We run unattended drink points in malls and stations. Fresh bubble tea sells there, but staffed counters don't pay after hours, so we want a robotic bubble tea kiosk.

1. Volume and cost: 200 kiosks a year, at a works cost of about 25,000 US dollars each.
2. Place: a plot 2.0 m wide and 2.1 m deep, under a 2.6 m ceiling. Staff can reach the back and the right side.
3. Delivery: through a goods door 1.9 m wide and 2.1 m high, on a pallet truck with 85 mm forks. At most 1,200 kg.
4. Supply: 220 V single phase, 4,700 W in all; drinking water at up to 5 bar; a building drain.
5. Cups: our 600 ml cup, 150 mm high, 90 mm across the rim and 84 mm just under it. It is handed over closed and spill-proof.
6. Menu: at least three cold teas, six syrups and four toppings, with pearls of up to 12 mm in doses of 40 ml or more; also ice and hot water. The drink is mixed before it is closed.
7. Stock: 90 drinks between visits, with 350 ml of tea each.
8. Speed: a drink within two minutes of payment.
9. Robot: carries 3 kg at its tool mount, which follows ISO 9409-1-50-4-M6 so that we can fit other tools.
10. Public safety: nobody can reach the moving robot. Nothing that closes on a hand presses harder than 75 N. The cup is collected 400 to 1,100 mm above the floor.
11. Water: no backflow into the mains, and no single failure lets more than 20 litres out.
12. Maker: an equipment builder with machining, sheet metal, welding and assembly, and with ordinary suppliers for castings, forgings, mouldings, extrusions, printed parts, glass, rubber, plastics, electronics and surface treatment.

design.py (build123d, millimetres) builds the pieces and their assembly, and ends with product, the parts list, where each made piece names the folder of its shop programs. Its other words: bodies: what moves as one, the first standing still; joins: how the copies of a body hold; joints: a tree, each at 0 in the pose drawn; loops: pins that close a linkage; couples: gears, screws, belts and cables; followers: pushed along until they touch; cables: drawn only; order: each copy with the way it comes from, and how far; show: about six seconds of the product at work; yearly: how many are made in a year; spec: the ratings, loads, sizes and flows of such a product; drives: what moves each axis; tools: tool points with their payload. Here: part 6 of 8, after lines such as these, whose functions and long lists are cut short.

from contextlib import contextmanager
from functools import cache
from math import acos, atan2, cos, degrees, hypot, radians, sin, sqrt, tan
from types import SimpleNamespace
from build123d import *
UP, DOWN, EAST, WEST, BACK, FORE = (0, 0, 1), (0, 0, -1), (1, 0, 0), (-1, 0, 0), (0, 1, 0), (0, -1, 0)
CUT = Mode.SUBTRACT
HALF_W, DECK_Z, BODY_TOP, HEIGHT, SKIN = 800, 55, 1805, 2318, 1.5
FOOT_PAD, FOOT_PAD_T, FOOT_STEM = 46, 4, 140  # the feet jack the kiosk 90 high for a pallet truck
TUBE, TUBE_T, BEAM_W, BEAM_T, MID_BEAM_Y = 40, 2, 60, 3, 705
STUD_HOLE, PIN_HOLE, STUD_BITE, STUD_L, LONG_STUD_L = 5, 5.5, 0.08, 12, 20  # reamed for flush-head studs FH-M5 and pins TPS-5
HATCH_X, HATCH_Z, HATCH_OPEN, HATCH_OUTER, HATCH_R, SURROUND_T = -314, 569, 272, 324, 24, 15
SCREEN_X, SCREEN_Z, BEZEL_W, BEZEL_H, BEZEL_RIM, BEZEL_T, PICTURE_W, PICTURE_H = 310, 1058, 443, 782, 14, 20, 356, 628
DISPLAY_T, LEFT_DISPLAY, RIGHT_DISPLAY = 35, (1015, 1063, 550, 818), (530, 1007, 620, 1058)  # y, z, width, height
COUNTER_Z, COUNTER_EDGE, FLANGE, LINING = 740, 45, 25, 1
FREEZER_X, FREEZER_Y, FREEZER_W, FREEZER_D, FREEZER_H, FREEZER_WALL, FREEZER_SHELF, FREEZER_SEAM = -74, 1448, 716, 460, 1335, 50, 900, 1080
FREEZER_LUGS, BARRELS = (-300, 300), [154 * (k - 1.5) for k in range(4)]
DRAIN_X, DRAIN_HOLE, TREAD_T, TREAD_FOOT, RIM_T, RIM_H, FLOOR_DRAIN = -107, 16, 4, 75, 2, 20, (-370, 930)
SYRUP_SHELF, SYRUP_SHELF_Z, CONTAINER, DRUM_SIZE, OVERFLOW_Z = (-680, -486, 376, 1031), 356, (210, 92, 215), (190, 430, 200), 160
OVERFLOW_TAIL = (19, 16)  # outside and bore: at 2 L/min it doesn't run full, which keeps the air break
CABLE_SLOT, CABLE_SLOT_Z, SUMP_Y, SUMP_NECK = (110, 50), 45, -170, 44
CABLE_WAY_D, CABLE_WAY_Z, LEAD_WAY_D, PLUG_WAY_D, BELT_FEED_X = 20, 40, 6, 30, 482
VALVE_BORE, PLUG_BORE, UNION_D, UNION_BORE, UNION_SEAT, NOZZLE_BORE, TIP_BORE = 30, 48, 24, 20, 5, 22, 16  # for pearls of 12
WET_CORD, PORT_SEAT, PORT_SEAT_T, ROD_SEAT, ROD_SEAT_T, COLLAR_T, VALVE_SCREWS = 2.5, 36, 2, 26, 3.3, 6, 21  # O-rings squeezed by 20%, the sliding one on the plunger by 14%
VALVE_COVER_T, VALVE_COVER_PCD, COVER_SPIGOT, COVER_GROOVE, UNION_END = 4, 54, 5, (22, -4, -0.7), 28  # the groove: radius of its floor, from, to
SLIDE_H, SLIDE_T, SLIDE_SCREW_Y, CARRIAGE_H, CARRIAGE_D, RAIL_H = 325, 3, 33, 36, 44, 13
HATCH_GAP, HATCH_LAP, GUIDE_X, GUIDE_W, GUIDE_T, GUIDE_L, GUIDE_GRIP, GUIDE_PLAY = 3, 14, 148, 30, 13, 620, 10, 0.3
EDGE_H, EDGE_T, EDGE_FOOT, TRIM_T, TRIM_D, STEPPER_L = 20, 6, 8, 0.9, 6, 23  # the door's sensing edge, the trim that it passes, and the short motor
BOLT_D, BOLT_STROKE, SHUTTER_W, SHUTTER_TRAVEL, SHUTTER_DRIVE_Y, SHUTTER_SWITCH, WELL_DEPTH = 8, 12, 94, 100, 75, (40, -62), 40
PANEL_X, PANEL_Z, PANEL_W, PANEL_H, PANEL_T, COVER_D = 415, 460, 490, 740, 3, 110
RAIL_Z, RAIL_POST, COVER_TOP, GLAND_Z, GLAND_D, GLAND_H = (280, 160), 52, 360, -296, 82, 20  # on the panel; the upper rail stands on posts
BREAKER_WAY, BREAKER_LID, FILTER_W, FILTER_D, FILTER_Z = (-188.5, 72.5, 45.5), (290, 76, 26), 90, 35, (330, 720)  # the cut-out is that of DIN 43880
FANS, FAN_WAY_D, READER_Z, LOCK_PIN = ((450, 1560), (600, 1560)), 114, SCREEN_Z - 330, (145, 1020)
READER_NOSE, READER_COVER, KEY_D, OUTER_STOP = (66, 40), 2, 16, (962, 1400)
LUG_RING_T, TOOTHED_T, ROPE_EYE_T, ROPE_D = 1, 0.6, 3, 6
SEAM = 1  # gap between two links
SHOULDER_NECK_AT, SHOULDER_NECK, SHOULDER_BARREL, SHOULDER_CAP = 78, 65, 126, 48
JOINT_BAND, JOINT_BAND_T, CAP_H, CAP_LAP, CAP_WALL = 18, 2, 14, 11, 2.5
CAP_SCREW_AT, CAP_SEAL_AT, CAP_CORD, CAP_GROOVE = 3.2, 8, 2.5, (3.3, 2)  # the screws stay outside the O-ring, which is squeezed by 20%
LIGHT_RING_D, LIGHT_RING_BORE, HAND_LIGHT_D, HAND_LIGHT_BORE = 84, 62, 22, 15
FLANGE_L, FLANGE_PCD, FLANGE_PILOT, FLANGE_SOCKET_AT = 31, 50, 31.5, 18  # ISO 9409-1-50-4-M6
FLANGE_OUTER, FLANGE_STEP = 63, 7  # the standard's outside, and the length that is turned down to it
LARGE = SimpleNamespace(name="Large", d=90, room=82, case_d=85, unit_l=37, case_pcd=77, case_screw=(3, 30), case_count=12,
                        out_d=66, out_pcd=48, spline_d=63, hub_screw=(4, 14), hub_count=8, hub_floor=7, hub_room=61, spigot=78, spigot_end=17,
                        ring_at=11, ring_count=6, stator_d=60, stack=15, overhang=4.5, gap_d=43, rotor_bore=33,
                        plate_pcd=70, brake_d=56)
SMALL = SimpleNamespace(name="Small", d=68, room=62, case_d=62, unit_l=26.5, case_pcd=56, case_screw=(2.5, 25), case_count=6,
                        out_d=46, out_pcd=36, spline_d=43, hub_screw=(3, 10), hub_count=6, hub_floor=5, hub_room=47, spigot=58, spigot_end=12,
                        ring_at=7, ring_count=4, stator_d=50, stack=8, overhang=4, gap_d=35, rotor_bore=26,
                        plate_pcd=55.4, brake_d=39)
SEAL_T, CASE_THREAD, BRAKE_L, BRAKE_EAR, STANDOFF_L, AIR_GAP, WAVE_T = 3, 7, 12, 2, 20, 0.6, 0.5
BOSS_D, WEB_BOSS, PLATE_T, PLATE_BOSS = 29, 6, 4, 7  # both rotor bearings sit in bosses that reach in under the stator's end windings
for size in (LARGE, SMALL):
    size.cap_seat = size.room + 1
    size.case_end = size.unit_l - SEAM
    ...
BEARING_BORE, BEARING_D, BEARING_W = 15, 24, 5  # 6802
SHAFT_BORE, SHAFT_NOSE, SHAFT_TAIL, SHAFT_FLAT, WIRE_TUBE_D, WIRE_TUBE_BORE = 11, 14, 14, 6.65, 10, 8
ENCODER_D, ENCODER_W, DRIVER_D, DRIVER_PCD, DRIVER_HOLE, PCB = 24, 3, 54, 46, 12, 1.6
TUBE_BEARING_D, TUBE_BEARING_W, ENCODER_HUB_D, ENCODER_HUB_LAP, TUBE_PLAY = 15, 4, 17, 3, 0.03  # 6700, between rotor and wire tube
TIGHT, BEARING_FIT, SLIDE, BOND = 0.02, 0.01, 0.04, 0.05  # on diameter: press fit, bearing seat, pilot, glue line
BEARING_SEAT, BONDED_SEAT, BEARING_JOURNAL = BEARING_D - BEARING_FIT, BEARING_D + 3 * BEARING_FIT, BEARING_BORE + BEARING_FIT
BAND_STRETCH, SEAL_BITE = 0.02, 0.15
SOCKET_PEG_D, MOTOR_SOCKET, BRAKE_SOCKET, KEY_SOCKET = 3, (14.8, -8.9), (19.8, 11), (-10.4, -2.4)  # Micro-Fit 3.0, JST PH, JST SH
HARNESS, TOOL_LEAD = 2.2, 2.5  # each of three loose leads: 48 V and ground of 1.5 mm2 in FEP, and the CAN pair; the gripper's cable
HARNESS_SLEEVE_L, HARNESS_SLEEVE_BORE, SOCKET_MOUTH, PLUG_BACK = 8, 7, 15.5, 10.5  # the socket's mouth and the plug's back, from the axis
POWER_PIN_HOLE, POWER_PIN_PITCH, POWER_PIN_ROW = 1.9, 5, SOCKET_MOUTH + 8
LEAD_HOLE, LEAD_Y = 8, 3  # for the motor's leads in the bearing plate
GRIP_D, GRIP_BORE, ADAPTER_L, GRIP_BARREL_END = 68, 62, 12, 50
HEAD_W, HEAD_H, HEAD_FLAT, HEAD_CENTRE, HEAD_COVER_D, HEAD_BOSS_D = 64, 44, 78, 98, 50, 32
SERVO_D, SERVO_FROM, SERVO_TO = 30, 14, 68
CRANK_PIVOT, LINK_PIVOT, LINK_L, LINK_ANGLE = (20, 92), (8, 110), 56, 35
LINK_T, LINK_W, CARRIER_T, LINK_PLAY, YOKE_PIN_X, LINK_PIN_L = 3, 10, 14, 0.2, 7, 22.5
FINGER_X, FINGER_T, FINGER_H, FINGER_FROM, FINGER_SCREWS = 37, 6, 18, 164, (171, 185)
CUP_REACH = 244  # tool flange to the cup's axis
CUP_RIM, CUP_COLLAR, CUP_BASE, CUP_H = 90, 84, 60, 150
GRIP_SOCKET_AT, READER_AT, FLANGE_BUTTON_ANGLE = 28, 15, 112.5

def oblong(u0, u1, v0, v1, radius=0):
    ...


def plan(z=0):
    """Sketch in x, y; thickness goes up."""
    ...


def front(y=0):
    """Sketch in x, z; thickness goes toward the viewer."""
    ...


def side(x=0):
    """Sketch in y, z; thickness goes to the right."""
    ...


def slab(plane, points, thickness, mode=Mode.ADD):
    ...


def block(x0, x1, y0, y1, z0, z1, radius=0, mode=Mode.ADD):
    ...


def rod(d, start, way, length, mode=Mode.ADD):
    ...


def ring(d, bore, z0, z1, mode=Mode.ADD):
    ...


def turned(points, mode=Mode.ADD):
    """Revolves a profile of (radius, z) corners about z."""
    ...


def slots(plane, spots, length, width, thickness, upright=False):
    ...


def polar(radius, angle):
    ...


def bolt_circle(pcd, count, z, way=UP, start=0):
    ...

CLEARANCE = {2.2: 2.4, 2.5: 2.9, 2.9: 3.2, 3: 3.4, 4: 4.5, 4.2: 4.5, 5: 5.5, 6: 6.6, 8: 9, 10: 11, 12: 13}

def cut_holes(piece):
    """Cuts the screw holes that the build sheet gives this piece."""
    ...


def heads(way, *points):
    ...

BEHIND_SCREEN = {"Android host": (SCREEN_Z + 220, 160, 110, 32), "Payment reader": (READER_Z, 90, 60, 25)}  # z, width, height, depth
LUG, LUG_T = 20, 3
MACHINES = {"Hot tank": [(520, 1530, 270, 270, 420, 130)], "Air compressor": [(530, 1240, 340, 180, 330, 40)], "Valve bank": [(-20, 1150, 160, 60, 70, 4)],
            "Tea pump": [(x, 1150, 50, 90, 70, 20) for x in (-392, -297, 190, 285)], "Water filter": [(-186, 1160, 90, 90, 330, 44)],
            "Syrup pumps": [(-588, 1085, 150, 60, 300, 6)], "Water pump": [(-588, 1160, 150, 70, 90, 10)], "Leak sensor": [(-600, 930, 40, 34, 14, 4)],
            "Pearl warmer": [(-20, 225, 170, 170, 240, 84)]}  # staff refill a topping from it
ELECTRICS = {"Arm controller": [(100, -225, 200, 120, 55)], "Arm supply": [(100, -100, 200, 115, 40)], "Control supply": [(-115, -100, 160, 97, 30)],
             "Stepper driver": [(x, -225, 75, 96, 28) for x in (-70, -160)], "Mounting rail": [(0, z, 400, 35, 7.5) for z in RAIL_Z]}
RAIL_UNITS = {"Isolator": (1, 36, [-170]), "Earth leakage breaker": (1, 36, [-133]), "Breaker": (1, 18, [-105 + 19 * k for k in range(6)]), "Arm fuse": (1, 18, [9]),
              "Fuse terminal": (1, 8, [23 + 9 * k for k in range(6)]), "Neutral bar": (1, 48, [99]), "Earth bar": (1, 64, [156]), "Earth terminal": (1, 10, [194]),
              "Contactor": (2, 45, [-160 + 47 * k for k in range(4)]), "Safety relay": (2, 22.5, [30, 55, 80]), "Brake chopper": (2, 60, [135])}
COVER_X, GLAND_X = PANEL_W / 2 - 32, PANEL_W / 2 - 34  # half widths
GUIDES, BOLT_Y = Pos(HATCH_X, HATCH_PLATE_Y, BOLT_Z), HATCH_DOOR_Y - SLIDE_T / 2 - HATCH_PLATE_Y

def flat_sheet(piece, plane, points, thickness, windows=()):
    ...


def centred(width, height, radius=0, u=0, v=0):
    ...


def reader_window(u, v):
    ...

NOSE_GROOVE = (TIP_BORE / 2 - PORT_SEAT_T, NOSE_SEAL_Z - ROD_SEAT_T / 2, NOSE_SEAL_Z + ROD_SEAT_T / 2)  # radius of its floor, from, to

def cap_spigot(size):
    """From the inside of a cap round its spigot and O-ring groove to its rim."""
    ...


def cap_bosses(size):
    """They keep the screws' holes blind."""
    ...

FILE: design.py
def joint_cap(piece, size):
    r = size.d / 2
    with BuildPart() as cap:
        turned([*cap_spigot(size), (r, CAP_H - 2, 10), (12, CAP_H, 100), (0, CAP_H), (0, CAP_H - CAP_WALL), (size.cap_seat / 2 - 3.3, CAP_H - CAP_WALL - 1.5, 4)])
        cap_bosses(size)
        cut_holes(piece)
    return cap.part


def make_large_cap():
    return joint_cap("Large cap", LARGE)


def make_small_cap():
    return joint_cap("Small cap", SMALL)


def make_hand_cap():
    return joint_cap("Hand cap", SMALL)


def make_shoulder_cap():
    r = LARGE.d / 2
    with BuildPart() as cap:
        turned([*cap_spigot(LARGE), (r, SHOULDER_CAP - 10), (r - 0.8, SHOULDER_CAP - 9.5), (r, SHOULDER_CAP - 9), (r, SHOULDER_CAP, 2), (12, SHOULDER_CAP),
                (12, SHOULDER_CAP - 3), (r - 3, SHOULDER_CAP - 3), (r - 3, 6)])
        cap_bosses(LARGE)
        for k in range(-4, 5):  # a grille, which is not cut through the wall
            slots(Plane(origin=(*polar(r - 1.5, 270 + 5 * k), SHOULDER_CAP - 20), z_dir=(*polar(1, 270 + 5 * k), 0), x_dir=UP), [(0, 0)], 10, 1.8, 2)
        cut_holes("Shoulder cap")
    return cap.part


def make_light_ring():
    with BuildPart() as light:
        turned([(LIGHT_RING_BORE / 2, 0), (LIGHT_RING_D / 2, 0), (LIGHT_RING_D / 2 - 2, 5, 3), (LIGHT_RING_BORE / 2, 6)])
    return light.part


def make_light_ring_button():
    with BuildPart() as button:
        ring(LIGHT_RING_BORE, 0, 0, 6)
    return button.part


def make_hand_light():
    with BuildPart() as light:
        turned([(HAND_LIGHT_BORE / 2, 0), (HAND_LIGHT_D / 2, 0), (HAND_LIGHT_D / 2 - 0.5, 1), (HAND_LIGHT_BORE / 2, 1)])
    return light.part


def make_hand_light_button():
    with BuildPart() as button:
        ring(HAND_LIGHT_BORE, 0, 0, 1.2)
    return button.part


def o_ring(size):
    return o_ring_of(size.cap_seat - 2 * CAP_GROOVE[1], CAP_CORD)


def make_large_o_ring():
    return o_ring(LARGE)


def make_small_o_ring():
    return o_ring(SMALL)


# ======================================================================== Arm: inside a joint

def shaft_flats(size):
    """Where flats drive the wave generator and the brake's disc."""
    return (0.5 - size.case_end, 7.5 - size.case_end), (-size.shaft_end, -size.brake_at)


def flatted_bore(d, z0, z1):
    with BuildSketch(plan(z0)) as bore:
        Circle(d / 2)
        with Locations((-SHAFT_FLAT - d / 2, 0)):
            Rectangle(d, d, mode=CUT)
    extrude(bore.sketch, z1 - z0, mode=CUT)


def rotor_shaft(size):
    nose, seat, tail, drum = (SHAFT_NOSE + TIGHT) / 2, BEARING_JOURNAL / 2, (SHAFT_TAIL + TIGHT) / 2, (size.rotor_bore - BOND) / 2
    start, end, magnets = 7.5 - size.case_end, -size.shaft_end, -size.stack_at
    with BuildPart() as shaft:
        turned([(SHAFT_BORE / 2, start), (nose - 0.4, start), (nose, start - 0.4), (nose, 0.5 - size.case_end), (seat, -size.case_end),
                (seat, -size.boss_end), (8.8, -size.boss_end), (8.8, magnets + 1), (drum + 1, magnets + 1), (drum + 1, magnets), (drum, magnets),
                (drum, magnets - size.stack), (drum - 0.5, magnets - size.stack - 0.5), (8.8, magnets - size.stack - 0.5), (8.8, -size.rear_at), (seat, -size.rear_at),
                (seat, 0.5 - size.brake_at), (tail, -size.brake_at), (tail, end + 0.3), (tail - 0.3, end), (SHAFT_BORE / 2, end)])
        for z0, z1 in shaft_flats(size):
            block(-BEARING_BORE, -SHAFT_FLAT, -5, 5, z0, z1, mode=CUT)
    return shaft.part


def bearing_plate(size):
    r, z, boss, back = (size.room - 1.2 - SLIDE) / 2, -size.floor, -size.rear_at, -size.brake_at  # its rim is the pilot
    with BuildPart() as plate:
        turned([(BEARING_D / 2 + 0.4, boss), (BOSS_D / 2, boss), (BOSS_D / 2, z), (r - 0.3, z), (r, z - 0.3), (r, back + 0.4), (r - 0.4, back),
                (BEARING_D / 2 - 1.5, back), (BEARING_D / 2 - 1.5, boss - BEARING_W - WAVE_T), (BONDED_SEAT / 2, boss - BEARING_W - WAVE_T), (BONDED_SEAT / 2, boss - 0.4)])
        cut_holes(size.name + " bearing plate")
    return plate.part


def output_hub(size):
    spigot, end, bore = (size.spigot - SLIDE) / 2, size.spigot_end, (WIRE_TUBE_D + BOND) / 2
    with BuildPart() as hub:
        turned([(bore, SEAM - 2), (9.6, SEAM - 2), (10 - SLIDE / 2, SEAM - 1.6), (10 - SLIDE / 2, SEAM),
                (spigot, SEAM), (spigot, end - 0.6), (spigot - 0.6, end), (size.hub_room / 2, end), (size.hub_room / 2, size.hub_floor),
                (bore + 0.4, size.hub_floor), (bore, size.hub_floor - 0.4)])
        cut_holes(size.name + " hub")
    return hub.part


def wire_tube(size):
    r, journal, bore, end = WIRE_TUBE_D / 2, (WIRE_TUBE_D - TUBE_PLAY) / 2, WIRE_TUBE_BORE / 2, -size.ring_z - 2 * ENCODER_W - 1
    with BuildPart() as tube:
        turned([(bore, size.hub_floor), (r - 0.3, size.hub_floor), (r, size.hub_floor - 0.3), (r, 1 - size.shaft_end), (journal, -size.shaft_end),
                (journal, end + 0.3), (journal - 0.3, end), (bore, end)])
    return tube.part


def stator(size):
    with BuildPart() as part:
        ring(size.stator_d, size.gap_d, -size.stack_at - size.stack, -size.stack_at)
        turned(oblong(size.gap_d / 2 + 0.8, size.stator_d / 2 - 2.2, -size.stack_at - size.stack - size.overhang, size.overhang - size.stack_at, 1.5))  # end windings
    return part.part


def rotor(size):
    with BuildPart() as part:
        turned(oblong(size.rotor_bore / 2, size.gap_d / 2 - AIR_GAP, -size.stack_at - size.stack, -size.stack_at, 0.3))
    return part.part


def reducer_case(size):
    race, z = size.out_d / 2 + 0.05, -SEAL_T
    with BuildPart() as case:  # circular spline and the crossed roller bearing's outer ring
        turned([(race, z), (size.case_d / 2 - SLIDE / 2, z), (size.case_d / 2 - SLIDE / 2, -size.case_end), (size.spline_d / 2 + 0.05, -size.case_end),
                (size.spline_d / 2 + 0.05, 7 - size.case_end), (size.spline_d / 2 + 1, 7 - size.case_end), (size.spline_d / 2 + 1, z - 9), (race, z - 9),
                (race, z - 6.5), (race + 2, z - 4.5), (race, z - 2.5)])
        for place in bolt_circle(size.case_pcd, size.case_count, z, DOWN, 30):
            rod(1.8 * size.case_screw[0] + 0.3, place.position, DOWN, size.case_seat - SEAL_T, CUT)
        cut_holes(size.name + " reducer case")
    return case.part


def reducer_output(size):
    race, cup, z = size.out_d / 2, size.spline_d / 2, -SEAL_T
    with BuildPart() as output:  # flexspline and the crossed roller bearing's inner ring; the lip seal runs on its boss
        turned([(10, SEAM), (race - 0.5, SEAM), (race, SEAM - 0.5), (race, z - 2.5), (race + 2, z - 4.5), (race, z - 6.5), (race, z - 8.5), (cup, z - 8.5), (cup, 0.5 - size.case_end),
                (cup - 0.6, 0.5 - size.case_end), (cup - 0.6, z - 8.5), (10, z - 8.5)])
        cut_holes(size.name + " reducer output")
    return output.part


def wave_generator(size):
    with BuildPart() as wave:
        ring(size.spline_d - 1.3, 0, 0.5 - size.case_end, 7 - size.case_end)
        flatted_bore(SHAFT_NOSE, 0.5 - size.case_end, 7 - size.case_end)
    return wave.part


def lip_seal(size):
    lip, rim = size.out_d / 2 - SEAL_BITE, size.case_d / 2 + SEAL_BITE
    with BuildPart() as seal:
        turned([(lip, -1), (lip + 1, 0), (rim, 0), (rim, -SEAL_T), (rim - 1.3, -SEAL_T), (rim - 1.3, -1.2), (lip + 1.6, -1.2), (lip, -2.2)])
    return seal.part


def brake(size):
    z = -size.brake_at
    with BuildPart() as part:
        ring(size.brake_d, SHAFT_TAIL + 4, z - BRAKE_L, z)
        for angle in (60, 180, 300):
            slab(plan(z - BRAKE_EAR).rotated((0, 0, angle)), oblong(15, DRIVER_PCD / 2 + 4, -4, 4, 2), BRAKE_EAR)
            rod(6.6, (*polar(DRIVER_PCD / 2, angle), z - BRAKE_EAR), DOWN, BRAKE_L, CUT)
        ring(size.brake_d * 0.65 + 1, 0, z - 4.1, z - 1.9, CUT)
        cut_holes(size.name + " brake")
    return part.part


def brake_disc(size):
    z = -size.brake_at
    with BuildPart() as disc:
        ring(SHAFT_TAIL + 3, 0, z - 8, z)
        ring(size.brake_d * 0.65, 0, z - 4, z - 2)
        flatted_bore(SHAFT_TAIL, z - 8, z)
    return disc.part


def make_large_rotor_shaft():
    return rotor_shaft(LARGE)


def make_small_rotor_shaft():
    return rotor_shaft(SMALL)


def make_large_bearing_plate():
    return bearing_plate(LARGE)


def make_small_bearing_plate():
    return bearing_plate(SMALL)


def make_large_hub():
    return output_hub(LARGE)


def make_small_hub():
    return output_hub(SMALL)


def make_large_wire_tube():
    return wire_tube(LARGE)


def make_small_wire_tube():
    return wire_tube(SMALL)


def make_large_stator():
    return stator(LARGE)


def make_small_stator():
    return stator(SMALL)


def make_large_rotor():
    return rotor(LARGE)


def make_small_rotor():
    return rotor(SMALL)


def make_large_reducer_case():
    return reducer_case(LARGE)


def make_small_reducer_case():
    return reducer_case(SMALL)


def make_large_reducer_output():
    return reducer_output(LARGE)


def make_small_reducer_output():
    return reducer_output(SMALL)


def make_large_wave_generator():
    return wave_generator(LARGE)


def make_small_wave_generator():
    return wave_generator(SMALL)


def make_large_lip_seal():
    return lip_seal(LARGE)


def make_small_lip_seal():
    return lip_seal(SMALL)


def make_large_brake():
    return brake(LARGE)


def make_small_brake():
    return brake(SMALL)


def make_large_brake_disc():
    return brake_disc(LARGE)


def make_small_brake_disc():
    return brake_disc(SMALL)


def make_bearing_outer_ring():
    with BuildPart() as part:
        turned([(9, 0), (BEARING_D / 2, 0, 0.3), (BEARING_D / 2, BEARING_W, 0.3), (9, BEARING_W)])
    return part.part


def make_bearing_inner_ring():
    with BuildPart() as part:
        turned([(BEARING_BORE / 2, 0, 0.3), (8.95, 0), (8.95, BEARING_W), (BEARING_BORE / 2, BEARING_W, 0.3)])
    return part.part


def make_wave_washer():
    with BuildPart() as washer:  # drawn flat
        ring(BEARING_D - 0.3, BEARING_D - 4.5, 0, WAVE_T)
    return washer.part


def make_lead_sleeve():
    with BuildPart() as sleeve:
        ring(LEAD_HOLE + 2 * SEAL_BITE, LEAD_HOLE - 1, -PLATE_T, 0)
    return sleeve.part


def make_harness_sleeve():
    with BuildPart() as sleeve:
        ring(WIRE_TUBE_BORE + 2 * SEAL_BITE, HARNESS_SLEEVE_BORE, 0, HARNESS_SLEEVE_L)
    return sleeve.part


def make_harness_grip():
    with BuildPart() as grip:
        turned([(0, -1), (DRIVER_HOLE / 2 + 1, -1), (DRIVER_HOLE / 2 + 1, 0), (DRIVER_HOLE / 2 + SEAL_BITE, 0), (DRIVER_HOLE / 2 + SEAL_BITE, PCB), (0, PCB)])
        block(-1.5 * HARNESS, 1.5 * HARNESS, -HARNESS / 2, HARNESS + 0.4, -1, PCB, 1, CUT)
        block(-1.2, 1.2, -3, 0, -1, PCB, 0.5, CUT)  # for a key's pair
    return grip.part


def make_encoder_hub():
    r, seat, bore, end = (ENCODER_HUB_D - BOND) / 2, (TUBE_BEARING_D - BEARING_FIT) / 2, (SHAFT_TAIL + TIGHT + BOND) / 2, TUBE_BEARING_W + 0.5 + ENCODER_HUB_LAP
    with BuildPart() as hub:
        turned([(seat + 0.3, 0), (r - 0.3, 0), (r, 0.3), (r, end), (bore + 0.3, end), (bore, end - 0.3), (bore, TUBE_BEARING_W), (seat, TUBE_BEARING_W), (seat, 0.3)])
    return hub.part


def make_tube_bearing_outer_ring():
    with BuildPart() as part:
        turned([(6.3, 0), (TUBE_BEARING_D / 2, 0, 0.15), (TUBE_BEARING_D / 2, TUBE_BEARING_W, 0.15), (6.3, TUBE_BEARING_W)])
    return part.part


def make_tube_bearing_inner_ring():
    with BuildPart() as part:
        turned([(WIRE_TUBE_D / 2, 0, 0.15), (6.27, 0), (6.27, TUBE_BEARING_W), (WIRE_TUBE_D / 2, TUBE_BEARING_W, 0.15)])
    return part.part


def make_motor_encoder_ring():
    with BuildPart() as part:
        ring(ENCODER_D, ENCODER_HUB_D, 0, ENCODER_W)
    return part.part


def make_output_encoder_ring():
    with BuildPart() as part:
        ring(ENCODER_D, WIRE_TUBE_D, 0, ENCODER_W)
    return part.part


def make_encoder_reader():
    with BuildPart() as reader:
        block(-READER_AT - 2.5, 2.5 - READER_AT, -6, 6, -9, 0)
    return reader.part


def make_harness_socket():
    with BuildPart() as part:
        block(0, 10, -7.8, 7.8, 0, 5.6)
        block(0, 6, -6.5, 6.5, 1, 4.6, mode=CUT)
    return part.part


def make_harness_plug():
    with BuildPart() as plug:  # its latch is left off
        block(PLUG_BACK - SOCKET_MOUTH, 0, -7.2, 7.2, 0.3, 5.3)
        block(0, 5.8, -6.5 - TIGHT, 6.5 + TIGHT, 1 - TIGHT, 4.6 + TIGHT)
    return plug.part


def make_standoff():
    with BuildPart() as part:
        with BuildSketch():
            RegularPolygon(2.5, 6, major_radius=False)
        extrude(amount=STANDOFF_L)
        rod(2.5, (0, 0, 0), DOWN, 6)
        rod(2.5, (0, 0, STANDOFF_L), DOWN, 7, CUT)
    return part.part


def make_joint_driver():
    with BuildPart() as board:
        with BuildSketch():
            Circle(DRIVER_D / 2)
            Circle(DRIVER_HOLE / 2, mode=CUT)
            with PolarLocations(DRIVER_PCD / 2, 3, 60):
                Circle(1.35, mode=CUT)
            with Locations((DRIVER_D / 2, 0)):
                Circle(4, mode=CUT)  # way for the harness
            with Locations(MOTOR_SOCKET):
                Circle(SOCKET_PEG_D / 2, mode=CUT)
            with Locations(*[(-sign * x, sign * POWER_PIN_ROW) for sign in (1, -1) for x in (0, POWER_PIN_PITCH)]):
                Circle(POWER_PIN_HOLE / 2, mode=CUT)
        extrude(amount=PCB)
    return board.part


def make_tool_flange():
    r, end = SMALL.d / 2, FLANGE_OUTER / 2
    with BuildPart() as flange:
        turned([(SMALL.spigot / 2 + 0.5, 0), (r, 0), (r, FLANGE_L - FLANGE_STEP), (end, FLANGE_L - FLANGE_STEP), (end, FLANGE_L - 0.5), (end - 0.5, FLANGE_L),
                (FLANGE_PILOT / 2 + 0.5, FLANGE_L), (FLANGE_PILOT / 2, FLANGE_L - 0.5),
                (FLANGE_PILOT / 2, SMALL.spigot_end - SEAM), (SMALL.spigot / 2, SMALL.spigot_end - SEAM), (SMALL.spigot / 2, 0.5)])
        cut_holes("Tool flange")
    return flange.part


def make_tool_socket():
    with BuildPart() as part:  # M8 circular connector with its plug
        turned([(0, -5), (4, -5), (4, 0), (5.5, 0), (5.5, 9), (4.5, 9), (4.5, 18), (3, 24), (0, 24)])
    return part.part


def make_teach_button():
    with BuildPart() as button:
        turned([(0, -12), (4, -12), (4, 0), (6, 0), (5.5, 1.2), (4, 1.2), (4, 1.8), (0, 2)])
    return button.part


def make_tool_fuse():
    with BuildPart() as fuse:  # it is bedded against the flange's bore
        block(FLANGE_PILOT / 2 - 4, FLANGE_PILOT / 2, -4, 4, -2, 2)
        ring(FLANGE_PILOT, 0, -2, 2, Mode.INTERSECT)
    return fuse.part


# ======================================================================== Gripper

def make_gripper_adapter():
    r, spigot, pilot = GRIP_D / 2, (GRIP_BORE - SLIDE) / 2, (FLANGE_PILOT - SLIDE) / 2
    with BuildPart() as adapter:
        turned([(10, -3), (pilot - 0.5, -3), (pilot, -2.5), (pilot, 0), (r, 0), (r, 2), (spigot, 2), (spigot, ADAPTER_L - 0.5), (spigot - 0.5, ADAPTER_L), (10, ADAPTER_L)])
        cut_holes("Gripper adapter")
    return adapter.part


def make_gripper_barrel():
    r, bore = GRIP_D / 2, GRIP_BORE / 2
    with BuildPart() as barrel:
        turned([(bore + 0.5, 2), (r, 2), (r, GRIP_BARREL_END), (bore + 0.5, GRIP_BARREL_END), (bore, GRIP_BARREL_END - 0.5), (bore, 2.5)])
        cut_holes("Gripper barrel")
    return barrel.part


def make_gripper_head():
    w, slot = HEAD_W / 2, CARRIER_T / 2 + 2 * LINK_PLAY + LINK_T
    with BuildPart() as head:
        turned([(0, GRIP_BARREL_END - 10), (GRIP_BORE / 2 - 0.2, GRIP_BARREL_END - 10), (GRIP_BORE / 2 - 0.2, GRIP_BARREL_END), (GRIP_D / 2, GRIP_BARREL_END),
                (GRIP_D / 2, HEAD_FLAT - 10, 30), (w - 3, HEAD_FLAT), (0, HEAD_FLAT)])
        for sign in (1, -1):  # the round body is scooped down to two flats
            slab(side(-GRIP_D), [(sign * GRIP_D / 2, GRIP_BARREL_END + 3), (sign * HEAD_H / 2, HEAD_FLAT - 8, 14), (sign * HEAD_H / 2, HEAD_FLAT + 1), (sign * GRIP_D, HEAD_FLAT + 1)], 2 * GRIP_D, CUT)
        with BuildPart(mode=Mode.PRIVATE) as cheeks:
            with BuildSketch(front(HEAD_H / 2)):
                with Locations((0, HEAD_CENTRE)):
                    Circle(w)
                with Locations((0, HEAD_CENTRE - 15)):
                    Rectangle(HEAD_W, 30)
            extrude(amount=HEAD_H)
            fillet(cheeks.edges().filter_by(lambda e: abs(abs(e.center().Y) - HEAD_H / 2) < 0.01 and e.bounding_box().max.Z > HEAD_FLAT), 4)
        add(cheeks.part)
        block(-GRIP_D, GRIP_D, -slot, slot, HEAD_FLAT, HEAD_CENTRE + w, mode=CUT)
        rod(SERVO_D + 0.4, (0, 0, SERVO_TO), DOWN, SERVO_TO, CUT)
        rod(9, (0, 0, SERVO_TO), UP, HEAD_FLAT - SERVO_TO, CUT)
        for sign in (1, -1):
            for x, z in (CRANK_PIVOT, LINK_PIVOT):
                rod(4.2, (sign * x, HEAD_H / 2, z), FORE, HEAD_H - 1.5, CUT)
            rod(4, (sign * YOKE_PIN_X, HEAD_H / 2, CRANK_PIVOT[1]), FORE, HEAD_H / 2, CUT)  # the yoke pins are pressed in through these
        cut_holes("Gripper head")
    return head.part


def make_gripper_cover():
    with BuildPart() as cover:
        turned([(0, 0), (HEAD_COVER_D / 2, 0), (HEAD_COVER_D / 2 - 1, 1.5), (HEAD_BOSS_D / 2, 1.5), (HEAD_BOSS_D / 2 - 0.8, 2.3), (0, 2.3)])
        cut_holes("Gripper cover")
    return cover.part


def make_gripper_servo():
    with BuildPart() as servo:
        ring(SERVO_D, 0, SERVO_FROM, SERVO_TO)
        rod(8.05, (0, 0, SERVO_TO), DOWN, 25, CUT)
        cut_holes("Gripper servo")
    return servo.part


def make_gripper_servo_rod():
    with BuildPart() as ram:
        ring(8, 0, SERVO_TO - 20, CRANK_PIVOT[1] - 4)
        cut_holes("Gripper servo rod")
    return ram.part


def make_gripper_yoke():
    with BuildPart() as yoke:
        slab(front(CARRIER_T / 2), oblong(-YOKE_PIN_X - 4, YOKE_PIN_X + 4, -4, 4, 2), CARRIER_T)
        for sign in (1, -1):
            rod(3, (sign * YOKE_PIN_X, CARRIER_T / 2, 0), FORE, CARRIER_T, CUT)
        cut_holes("Gripper yoke")
    return yoke.part


def make_grooved_pin():
    with BuildPart() as pin:  # the grooves swell its middle third
        turned([(0, 0), (1.2, 0), (1.5, 0.3), (1.5, 6.5), (1.54, 10), (1.5, 13.5), (1.5, 19.7), (1.2, 20), (0, 20)])
    return pin.part


def make_link_pin():
    r, grip = 2 + TIGHT / 2, CARRIER_T + 2 * (LINK_PLAY + LINK_T)
    with BuildPart() as pin:
        turned([(0, 1), (3, 1), (3, 0), (r, 0), (r, -grip), (1.6, -grip), (1.6, -grip - 0.65), (2, -grip - 0.65), (2, 0.3 - LINK_PIN_L), (1.7, -LINK_PIN_L), (0, -LINK_PIN_L)])
    return pin.part


def make_link_pin_clip():
    with BuildPart() as clip:
        ring(7, 3.2, 0, 0.6)
        block(0, 4, -1.35, 1.35, 0, 0.6, mode=CUT)
    return clip.part


def link_plate(crank):
    tip, lever = polar(LINK_L, 90 - LINK_ANGLE), CRANK_PIVOT[0] - YOKE_PIN_X
    with BuildPart() as plate:
        with BuildSketch() as sketch:
            SlotCenterPoint((tip[0] / 2, tip[1] / 2), tip, LINK_W)
            if crank:
                SlotCenterPoint((-lever / 2 - 0.5, 0), (-lever - 1, 0), 8)
                fillet(sketch.vertices().sort_by_distance((-3, 4))[0], 3)
                fillet(sketch.vertices().sort_by_distance((-3, -4))[0], 3)
                SlotCenterPoint((-lever - 0.3, 0), (-lever - 1.1, 0), 3.06, mode=CUT)
            with Locations((0, 0), tip):
                Circle(2, mode=CUT)
        extrude(amount=LINK_T)
    return plate.part


def make_gripper_crank():
    return link_plate(True)


def make_gripper_link():
    return link_plate(False)


def make_finger_carrier():
    swing = polar(LINK_L, 90 - LINK_ANGLE)
    (ax, az), (bx, bz) = [(x + swing[0], z + swing[1]) for x, z in (CRANK_PIVOT, LINK_PIVOT)]
    face, end = FINGER_X + FINGER_T, FINGER_SCREWS[1] + 7
    with BuildPart() as carrier:
        slab(plan(), [(ax - 3, az - 6, 3), (ax + 6, az - 6, 5), (ax + 6, az + 6, 5), (face + 7, FINGER_FROM, 10), (face + 7, end, 2), (face, end), (face, FINGER_FROM - 1, 3),
                      (bx - 6, FINGER_FROM - 1, 3), (bx - 6, bz - 3, 3)], CARRIER_T)
        for x, z in ((ax, az), (bx, bz)):
            rod(4.1, (x, z, 0), UP, CARRIER_T, CUT)
        cut_holes("Finger carrier")
    return carrier.part


def make_cup_finger():
    back, bulge = FINGER_X + FINGER_T, CUP_COLLAR / 2 + FINGER_T
    with BuildPart() as finger:
        slab(plan(), [(FINGER_X, FINGER_FROM + 2.5), (back, FINGER_FROM + 2.5), (back, CUP_REACH - 30, 12), (bulge, CUP_REACH - 14, 12), (bulge, CUP_REACH + 14, 12), (back - 1, CUP_REACH + 28, 2), (FINGER_X, CUP_REACH + 28, 1)], FINGER_H)
        rod(CUP_COLLAR, (0, CUP_REACH, 0), UP, FINGER_H, CUT)
        cut_holes("Cup finger")
    return finger.part


def make_cup():
    r, wall = CUP_COLLAR / 2, 0.8
    with BuildPart() as cup:  # the rim's underside lies on z = 0
        turned([(0, -CUP_H), (CUP_BASE / 2, -CUP_H), (r, -FINGER_H - 1), (r, 0), (CUP_RIM / 2, 0), (CUP_RIM / 2, 1.5), (r - wall, 1.5), (r - wall, -FINGER_H - 1),
                (CUP_BASE / 2 - wall, wall - CUP_H), (0, wall - CUP_H)])
    return cup.part


# ======================================================================== Standard parts

def hex_socket(across, z, depth):
    with BuildSketch(plan(z)) as sketch:
        RegularPolygon(across / 2, 6, major_radius=False)
    extrude(sketch.sketch, -depth, mode=CUT)


def make_screw(kind, d, length):
    r, tip = d / 2, [(d / 2, 0.1 * d - length), (0.4 * d, -length), (0, -length)]
    with BuildPart() as part:
        if kind == "cap":
            head = {2.5: 4.5, 3: 5.5, 4: 7, 5: 8.5, 6: 10, 8: 13}[d] / 2
            turned([(0, d), (head - 0.1 * d, d), (head, 0.9 * d), (head, 0), (r, 0), *tip])
            hex_socket(0.8 * d, d, 0.55 * d)
        elif kind in ("button", "security"):
            turned([(0, 0.55 * d), (0.42 * d, 0.55 * d), (0.78 * d, 0.33 * d), (0.95 * d, 0.08 * d), (0.95 * d, 0), (r, 0), *tip])
            hex_socket(0.62 * d, 0.55 * d, 0.35 * d)
        elif kind == "hexagon":
            turned([(0, 0), (r, 0), *tip])
            hexagon(1.6 * d, 0, 0.7 * d)
        elif kind == "flat":
            turned([(0, 0), (1.12 * d, 0), (r, -0.62 * d), *tip])
            hex_socket(0.62 * d, 0, 0.4 * d)
        else:
            turned([(0, 0.83 * d), (0.63 * d, 0.83 * d), (0.95 * d, 0.48 * d), (0.95 * d, 0), (r, 0), (r, 0.8 * d - length), (0.1 * d, -length), (0, -length)])
            for x, y in ((0.45 * d, 0.1 * d), (0.1 * d, 0.45 * d)):
                block(-x, x, -y, y, 0.4 * d, d, mode=CUT)
        if "security" in kind:  # the pin keeps a plain driver out
            ring(0.2 * d, 0, 0, 0.5 * d)
    return part.part


def make_dowel(d, length):
    with BuildPart() as pin:
        turned([(0, 0), (0.4 * d, 0), (d / 2, 0.1 * d), (d / 2, length - 0.1 * d), (0.4 * d, length), (0, length)])
    return pin.part


# ======================================================================== Bought units, by their outsides

def solid_box(piece, width, depth, height, radius=0):
    with BuildPart() as unit:
        slab(plan(), centred(width, depth, radius), height)
        cut_holes(piece)
    return unit.part


def revolved(piece, points):
    with BuildPart() as unit:
        turned(points)
        cut_holes(piece)
    return unit.part


def screw_heads(way, *points):
    """The heads of a unit's own screws, which stand out of its casing."""
    for place in heads(way, *points):
        with Locations(place):
            Cone(4, 2.5, 2, align=(Align.CENTER, Align.CENTER, Align.MIN))
        with Locations(place * Pos(0, 0, 2)):
            for size in ((3.6, 0.8), (0.8, 3.6)):
                Box(*size, 2, mode=CUT)


def hexagon(across, z0, z1):
    with BuildSketch(plan(z0)) as sketch:
        RegularPolygon(across / 2, 6, major_radius=False)
    extrude(sketch.sketch, z1 - z0)


def nut(d, across, z0, z1, flange=0):
    with BuildPart() as part:
        hexagon(across, z0, z1)
        if flange:
            ring(flange, 0, z0, z0 + 1)
        ring(d, 0, z0, z1, CUT)
    return part.part


def make_flange_nut():
    return nut(5, 8, 0, 5, 11.8)


def make_thin_nut():
    return nut(12, 18, 0, 6)


def make_foot_sleeve():
    return revolved("", oblong(6, 10, BEAM_T - TUBE, 0))


def make_panel_nut():
    return nut(22, 27, -6, 0)


def make_clinch_stud(length=STUD_L):
    shank = (STUD_HOLE + STUD_BITE) / 2  # the head of 6.5 sinks into the sheet as it is pressed, and is left off
    return revolved("", [(0, -SKIN), (shank, -SKIN), (shank, 0), (2.5, 0), (2.5, length), (0, length)])


def make_stainless_stud():
    return make_clinch_stud(LONG_STUD_L)


def make_black_clinch_stud():
    return make_clinch_stud()


def make_clinch_pin():
    head = (PIN_HOLE + STUD_BITE) / 2
    return revolved("", [(0, -SKIN), (head, -SKIN), (head, 0), (2.5, 0), (2.5, 9), (1.5, 12), (0, 12)])


def make_levelling_foot():
    with BuildPart() as foot:
        hexagon(FOOT_PAD, 0, FOOT_PAD_T)
        ring(12, 0, FOOT_PAD_T, FOOT_PAD_T + FOOT_STEM)
    return foot.part


def make_tread_foot():
    return revolved("Tread foot", oblong(0, 12.5, 0, TREAD_FOOT))


def eye(d, bore, thickness, barrel):
    """A ring with a barrel for a wire, which leaves along x."""
    with BuildPart() as part:
        ring(d, 0, 0, thickness)
        block(0, 1.2 * d, -0.4 * barrel, 0.4 * barrel, 0, thickness)
        rod(barrel, (0.8 * d, 0, barrel / 2), EAST, 1.2 * d)
        ring(bore, 0, 0, thickness, CUT)
    return part.part


def make_earth_lug():
    return eye(10, 5.3, LUG_RING_T, 5)


def make_earth_lock_washer():
    return revolved("", oblong(2.65, 5, 0, TOOTHED_T))  # drawn flat


def make_earth_stud():
    return make_clinch_stud()


def make_rope_eye():
    return eye(16, CLEARANCE[6], ROPE_EYE_T, ROPE_D + 3)


def make_castor():
    with BuildPart() as castor:
        ring(12, 0, 0, 14)
        ring(44, 0, -8, 0)
        slab(front(20), [(-20, -8), (20, -8), (24, -34, 6), (2, -34, 6)], 40)
        rod(40, (13, -16, -30), BACK, 32)
    return castor.part


def make_light_strip():
    return solid_box("", 460, 10, 4)


def make_long_light_strip():
    return solid_box("", 1300, 10, 4)


def make_round_sign_lamp():
    return solid_box("", 150, 150, 5, 74)


def screen_case(piece, width, height, radius, thickness, picture, pocket=None):
    with BuildPart() as case:
        slab(plan(), centred(width, height, radius), thickness)
        slab(plan(thickness - 2), picture, 2, CUT)
        if pocket:  # the payment reader stands in it, right behind the cover glass
            slab(plan(), pocket, thickness - READER_COVER, CUT)
        cut_holes(piece)
    return case.part


TOUCH_PICTURE = centred(PICTURE_W, PICTURE_H, 0, 0, 32)
LEFT_PICTURE, RIGHT_PICTURE = (centred(width - 50, height - 56, 12) for _, _, width, height in (LEFT_DISPLAY, RIGHT_DISPLAY))


def make_touchscreen():
    return screen_case("Touchscreen", BEZEL_W - 2 * BEZEL_RIM - 1, BEZEL_H - 2 * BEZEL_RIM - 1, 31, BEZEL_T, TOUCH_PICTURE, reader_window(0, READER_Z - SCREEN_Z))


def make_touchscreen_panel():
    return flat_sheet("", plan(BEZEL_T - 2), TOUCH_PICTURE, 2)


def make_left_display():
    return screen_case("Left display", *LEFT_DISPLAY[2:], 40, DISPLAY_T, LEFT_PICTURE)


def make_left_display_panel():
    return flat_sheet("", plan(DISPLAY_T - 2), LEFT_PICTURE, 1)


def make_right_display():
    return screen_case("Right display", *RIGHT_DISPLAY[2:], 40, DISPLAY_T, RIGHT_PICTURE)


def make_right_display_panel():
    return flat_sheet("", plan(DISPLAY_T - 2), RIGHT_PICTURE, 1)


def flanged_case(piece, nose=0):
    _, width, height, depth = BEHIND_SCREEN[piece]
    with BuildPart() as case:
        slab(plan(), centred(width, height, 6), depth)
        slab(plan(), centred(width + 40, 30, 5), 3)
        if nose:
            slab(plan(-nose), centred(*READER_NOSE, 4), nose)
        cut_holes(piece)
    return case.part


def make_android_host():
    return flanged_case("Android host")


def make_payment_reader():
    return flanged_case("Payment reader", SKIN + BEZEL_T - READER_COVER - 0.5)


def machine(piece, boss=0):
    _, _, width, depth, height, radius = MACHINES[piece][0]
    with BuildPart() as unit:
        slab(plan(), centred(width + 2 * LUG, 30, 5), LUG_T)
        slab(plan(), centred(width, depth, radius), height)
        if boss:
            ring(boss, 0, height, height + 20)
        cut_holes(piece)
    return unit.part


def make_hot_tank():
    return machine("Hot tank", 90)

def make_air_compressor():
    _, _, width, depth, height, _ = MACHINES["Air compressor"][0]
    with BuildPart() as unit:
        slab(plan(), centred(width + 2 * LUG, depth, 5), LUG_T)
        rod(depth, (-width / 2, 0, depth / 2 + 1), EAST, width)  # receiver
        rod(120, (-110, 0, depth + 50), EAST, 220)  # motor
        for x in (-80, 80):
            block(x - 35, x + 35, -35, 35, depth + 50, height, 8)  # cylinder heads
        cut_holes("Air compressor")
    return unit.part


def make_valve_bank():
    return machine("Valve bank")


def make_tea_pump():
    return machine("Tea pump", 40)


def make_water_filter():
    return machine("Water filter", 50)


def make_syrup_pumps():
    return machine("Syrup pumps")


def make_water_pump():
    return machine("Water pump")


def make_leak_sensor():
    return machine("Leak sensor")


def make_pearl_warmer():
    return machine("Pearl warmer", 40)


def canister(width, depth, height, neck, ports=(), second_neck=None, tail=(12, 9)):
    with BuildPart() as can:
        slab(plan(), centred(width, depth, 20), height)
        slab(plan(2), centred(width - 4, depth - 4, 18), height - 4, CUT)
        for y, d in [(0, neck), *filter(None, [second_neck])]:
            rod(d, (0, y, height - 2), UP, 22)
            rod(d - 4, (0, y, height - 2), UP, 22, CUT)
        for x, z in ports:  # hose tails
            rod(tail[0], (x, depth / 2, z), BACK, 20)
            rod(tail[1], (x, depth / 2 - 2, z), BACK, 22, CUT)
    return can.part


def make_tea_barrel():
    return canister(148, 300, 240, 60)


def make_water_drum():
    return canister(*DRUM_SIZE, 55, [(60, OVERFLOW_Z)], tail=OVERFLOW_TAIL)


def make_syrup_container():
    return canister(*CONTAINER, 45)


def make_waste_tank():
    return canister(120, 400, 150, 55, [(-28, 125), (28, 125)], (SUMP_Y, SUMP_NECK))


def make_float_valve():
    with BuildPart() as valve:
        turned([(5, -10), (25.2, -10), (25.2, 0), (31, 0), (31, 6), (5, 6)])  # the suction hose goes through its middle
        rod(14, (15, 0, -30), UP, 50)  # its outlet is at the lower end
        rod(3, (19, 0, -70), UP, 40)
        rod(18, (15, 0, -100), UP, 30)  # float
        rod(6, (-15, 0, -DRUM_SIZE[2]), UP, DRUM_SIZE[2] + 16)  # stem of the level switches
    return valve.part


def make_sump_pump():
    r = SUMP_NECK / 2
    return revolved("", [(0, -165), (r - 4, -165), (r - 4, -110), (8, -105), (8, -10), (r - 2.3, -10), (r - 2.3, 0), (r + 2, 0), (r + 2, 6), (0, 6)])


FREEZER_DOORWAY = oblong(FREEZER_WALL - FREEZER_W / 2, FREEZER_W / 2 - FREEZER_WALL, FREEZER_SHELF, FREEZER_SHELF + 320)


def make_freezer():
    with BuildPart() as freezer:
        for x in FREEZER_LUGS:
            slab(plan(), centred(40, 2 * LUG, 5, x, FREEZER_D / 2), LUG_T)
        slab(plan(), centred(FREEZER_W, FREEZER_D, 4), FREEZER_H)
        slab(plan(FREEZER_SHELF), centred(FREEZER_W - 2 * FREEZER_WALL, FREEZER_D - 2 * FREEZER_WALL, 10), FREEZER_H, CUT)
        slab(plan(400), centred(FREEZER_W - 2 * FREEZER_WALL, FREEZER_D - 2 * FREEZER_WALL, 10), FREEZER_SHELF - 420, CUT)
        slots(plan(FREEZER_SHELF - 20), [(0, FREEZER_WALL + 15 - FREEZER_D / 2)], 520, 24, 20)
        slab(front(FREEZER_D / 2), FREEZER_DOORWAY, FREEZER_WALL + 10, CUT)
        slab(front(1 - FREEZER_D / 2), centred(FREEZER_W, 2, 0, 0, FREEZER_SEAM), 1, CUT)
        slab(front(12 - FREEZER_D / 2), centred(26, 56, 6, -74, FREEZER_SEAM + 110), 12, CUT)  # recessed grip
        screw_heads(FORE, *[(x, -FREEZER_D / 2, FREEZER_SEAM - 130) for x in (-325, -110, 110, 325)])
        for x in BARRELS:  # hose ports
            rod(12, (x, -FREEZER_D / 2, 445), BACK, FREEZER_WALL, CUT)
        cut_holes("Freezer")
    return freezer.part


def make_freezer_door():
    (left, low), _, (right, high), _ = (corner[:2] for corner in FREEZER_DOORWAY)
    with BuildPart() as door:  # a plug with a magnetic gasket on its rim
        slab(front(FREEZER_D / 2), oblong(left + 1, right - 1, low + 1, high - 1), FREEZER_WALL - 6)
        slab(front(FREEZER_D / 2 + 8), oblong(left - 12, right + 12, low - 12, high + 12, 4), 8)
        for x in (-200, 200):
            slab(front(FREEZER_D / 2 + 8), centred(100, 30, 6, x, high - 60), 25, CUT)  # grips
    return door.part


def make_freezer_lid():
    with BuildPart() as lid:
        slab(plan(), centred(FREEZER_W, FREEZER_D, 4), 55)
        slab(front(8 - FREEZER_D / 2), centred(100, 32, 6, -100, 28), 8, CUT)
    return lid.part


def make_freezer_handle():
    return flat_sheet("", front(8 - FREEZER_D / 2), centred(100, 32, 6, -100, 28), 3)


def panel_unit(piece):
    return solid_box(piece, *ELECTRICS[piece][0][2:], 2)


def make_arm_controller():
    return panel_unit("Arm controller")


def make_arm_supply():
    return panel_unit("Arm supply")


def make_control_supply():
    return panel_unit("Control supply")


def make_stepper_driver():
    return panel_unit("Stepper driver")


def make_mounting_rail():
    length = ELECTRICS["Mounting rail"][0][2]
    with BuildPart() as rail:  # EN 60715 TH35
        block(-length / 2, length / 2, -13.5, 13.5, 0, 7.5)
        block(-length / 2, length / 2, -17.5, 17.5, 6.5, 7.5)
        cut_holes("Mounting rail")
    return rail.part


def rail_unit(piece, nose=True):
    half = RAIL_UNITS[piece][1] / 2
    with BuildPart() as unit:
        slab(side(-half), [(-42, 4), (42, 4), (42, 50), *[(22, 50), (22, 72), (-22, 72), (-22, 50)] * nose, (-42, 50)], 2 * half)
        slab(side(-half), [(-14, 4), (14, 4), (14, 6.5), (17.5, 6.5), (17.5, 7.5), (-17.5, 7.5), (-17.5, 6.5), (-14, 6.5)], 2 * half, CUT)
    return unit.part


def make_isolator():
    return rail_unit("Isolator")


def make_earth_leakage_breaker():
    return rail_unit("Earth leakage breaker")


def make_breaker():
    return rail_unit("Breaker")


def make_contactor():
    return rail_unit("Contactor")


def make_safety_relay():
    return rail_unit("Safety relay")


def make_fuse_terminal():
    return rail_unit("Fuse terminal")


def make_arm_fuse():
    return rail_unit("Arm fuse")


def make_brake_chopper():
    return rail_unit("Brake chopper")


def make_earth_terminal():
    return rail_unit("Earth terminal", nose=False)


def make_earth_bar():
    return rail_unit("Earth bar", nose=False)


def make_neutral_bar():
    return rail_unit("Neutral bar", nose=False)


def make_rail_post():
    return revolved("", oblong(CLEARANCE[4] / 2, 6, 0, RAIL_POST))


def make_cable_seal():
    depth = COVER_D - SKIN - GLAND_D  # drawn as it is pressed
    return flat_sheet("Cable seal", front(GLAND_H), [(-GLAND_X, 0), (GLAND_X, 0), (GLAND_X, depth, SKIN), (-GLAND_X, depth, SKIN)], GLAND_H)


def make_breaker_lid():
    width, height, depth = BREAKER_LID
    with BuildPart() as lid:  # drawn shut
        slab(plan(), centred(width, height, 5), depth)
        slab(plan(), centred(width - 20, height - 12, 3), depth - 2.5, CUT)
        block(-20, 20, -height / 2 - 5, -height / 2, depth - 4, depth)  # finger grip
        cut_holes("Breaker lid")
    return lid.part


def filter_hood(piece, motor=0):
    a = FILTER_W / 2
    with BuildPart() as hood:
        slab(side(-a), [(-a, 0), (a, 0), (a, FILTER_D - 12, 4), (a - 20, FILTER_D, 4), (-a, FILTER_D)], FILTER_W)
        ring(FILTER_W - 20, 0, 0, FILTER_D - 10, CUT)
        block(4 - a, a - 4, -a, 10, FILTER_D - 16, FILTER_D - 3, mode=CUT)
        if motor:
            ring(motor, 0, 0, 15)
            block(-a, a, -2, 2, 0, 3)  # its strut
        cut_holes(piece)
    return hood.part


def make_filter_fan():
    return filter_hood("Filter fan", 30)


def make_outlet_filter():
    return filter_hood("Outlet filter")


def make_light_curtain():
    return solid_box("Light curtain", 260, 14, 8, 1)


def make_sensing_edge():
    a, half = GUIDE_X - 2, EDGE_T / 2
    return flat_sheet("", side(-a), [(half, -EDGE_FOOT), (half, EDGE_H, 2.5), (-half, EDGE_H, 2.5), (-half, -EDGE_FOOT), (-SLIDE_T / 2, -EDGE_FOOT), (-SLIDE_T / 2, 0),
                                     (SLIDE_T / 2, 0), (SLIDE_T / 2, -EDGE_FOOT)], 2 * a)


def make_sleeve_trim():
    a = HATCH_OPEN / 2 - HATCH_R - 2
    return flat_sheet("", side(-a), [(-TRIM_D, -TRIM_T), (TRIM_T, -TRIM_T, 1), (TRIM_T, LINING + TRIM_T, 1), (-TRIM_D, LINING + TRIM_T), (-TRIM_D, LINING), (0, LINING), (0, 0), (-TRIM_D, 0)], 2 * a)


def make_stop_button():
    return revolved("", [(0, -22), (11, -22), (11, 0), (15, 0), (15, 12), (10, 12), (10, 18), (20, 18), (20, 28, 6), (0, 30)])


def make_mains_gland():
    return revolved("", [(6, -10), (11, -10), (11, 0), (14, 0), (14, 16, 3), (6, 18)])


def make_bulkhead_union():
    """Its tail and bore are those of the floor drain."""
    return revolved("", [(5, -28), (6.5, -28), (6.5, -10), (11, -10), (11, 0), (14, 0), (14, 6), (8, 6), (8, 18), (5, 18)])


def make_inlet_valve():
    with BuildPart() as valve:
        turned([(3, -22), (11, -22), (11, 0), (15, 0), (15, 45), (4.5, 45), (4.5, 63), (3, 63)])
        block(-15, 15, 10, 48, 9, 39, 3)  # coil
    return valve.part


def make_guide_rail():
    with BuildPart() as rail:
        block(-6, 6, -8, 0, 8, SLIDE_H - 4)
        cut_holes("Guide rail")
    return rail.part


def make_guide_block():
    z = SLIDE_H - CARRIAGE_H / 2
    with BuildPart() as runner:
        block(-13.5, 13.5, -RAIL_H, -3.1, z - 17, z + 17)
        block(-6.03, 6.03, -8.03, 0, z - 17, z + 17, mode=CUT)
        cut_holes("Guide block")
    return runner.part


def make_stepper():
    with BuildPart() as motor:
        slab(plan(), centred(42.3, 42.3, 5), STEPPER_L)
        ring(22, 0, -2, 0)
        ring(8.04, 0, -2, STEPPER_L - 4, CUT)
        cut_holes("Stepper")
    return motor.part


def make_lead_screw():
    return revolved("", oblong(0, 4, 1 - SLIDE_H, STEPPER_L - 4))


def make_lead_nut():
    return revolved("", oblong(4.02, 6.54, -2 * SLIDE_T - 26, -2 * SLIDE_T - 1))


def make_hatch_lock():
    x = GUIDE_X + GUIDE_W + 1
    with BuildPart() as lock:
        block(x, x + 56, 0, 22, -18, 18, 2)
        rod(BOLT_D + 0.06, (x, BOLT_Y, 0), EAST, 26 + BOLT_STROKE, CUT)
        cut_holes("Hatch lock")
    return lock.part


def make_hatch_lock_bolt():
    with BuildPart() as bolt:
        rod(BOLT_D, (GUIDE_X + 1, BOLT_Y, 0), EAST, GUIDE_W + 26)
    return bolt.part


def tee(play):
    return [(y + play * (1 if y > 0 else -1), z) for y, z in ((5, -28), (5, -22 - play), (9, -22 - play), (9, -16 + play), (-9, -16 + play), (-9, -22 - play), (-5, -22 - play), (-5, -28))]


def make_shutter_drive():
    with BuildPart() as drive:
        block(-40, SHUTTER_TRAVEL + 70, -15, 15, -28, 0, 2)
        slab(side(-20), tee(0.04), SHUTTER_TRAVEL + 40, CUT)
        cut_holes("Shutter drive")
    return drive.part


def make_shutter_carriage():
    with BuildPart() as carriage:
        block(-20, 20, -15, 15, SKIN - WELL_DEPTH - 1, -28.04)
        block(-20, 20, -5, 5, -29, -27)
        slab(side(-20), tee(0), 40)
        cut_holes("Shutter carriage")
    return carriage.part


def make_shutter_switch():
    with BuildPart() as switch:
        block(-11, 11, -7, 7, 4 - WELL_DEPTH, 0, 1)
        cut_holes("Shutter switch")
    return switch.part


def make_cam_lock():
    with BuildPart() as lock:
        turned([(0, -14), (9.5, -14), (9.5, 0), (12, 0), (11, 3), (0, 3)])
        block(-0.8, 0.8, -4, 4, -3, 3, mode=CUT)
    return lock.part


def make_cam_lock_tongue():
    with BuildPart() as tongue:
        hexagon(23, -5, 0)
        block(-9, 9, 0, 36, -SKIN - 2, -SKIN, 4)
        ring(19, 0, -5, 0, CUT)
    return tongue.part


def make_tea_nozzle():
    return revolved("", [(2.5, -14), (4.5, -14), (6, -2), (7, -2), (7, 0), (5.15, 0), (5.15, SKIN), (5.8, SKIN), (4.8, 4), (3.5, 4), (3.5, 16), (2.5, 16)])


def make_drain_fitting():
    r = DRAIN_HOLE / 2 - 0.05
    return revolved("", [(5, -18), (6.5, -18), (6.5, -3), (r + 3, -2), (r + 3, 0), (r, 0), (r, SKIN), (r - 1, SKIN), (5, 0)])


def make_chamber_drain():
    return make_drain_fitting()


def make_floor_drain():
    return make_drain_fitting()


def o_ring_of(bore, cord):
    with BuildPart() as seal:
        Torus((bore + cord) / 2, cord / 2)
    return seal.part


def make_port_o_ring():
    return o_ring_of(PORT_SEAT - 2 * WET_CORD, WET_CORD)


def make_plunger_o_ring():
    return o_ring_of(NOZZLE_BORE - 0.5, WET_CORD)


def make_nose_o_ring():
    return o_ring_of(2 * NOSE_GROOVE[0], WET_CORD)


def make_cover_o_ring():
    return o_ring_of(2 * COVER_GROOVE[0], WET_CORD)


def make_knurled_nut():
    return revolved("", [(2.5, 0), (5, 0), (5, 6.5), (10, 6.5), (10, 11.5), (2.5, 11.5)])


def make_grommet(length=SKIN, d=CABLE_WAY_D):
    r = d / 2
    return revolved("", [(r - 2.5, -length), (r + 0.3, -length), (r + 0.3, 0), (r + 3, 0), (r + 2, 2), (r - 2.5, 2)])


def make_lead_grommet():
    r, length = LEAD_WAY_D / 2, SKIN + TUBE_T + 0.5
    return revolved("", [(r - 1, -length), (r + 0.15, -length), (r + 0.15, 0), (r + 1.2, 0), (r + 0.8, 1), (r - 1, 1)])
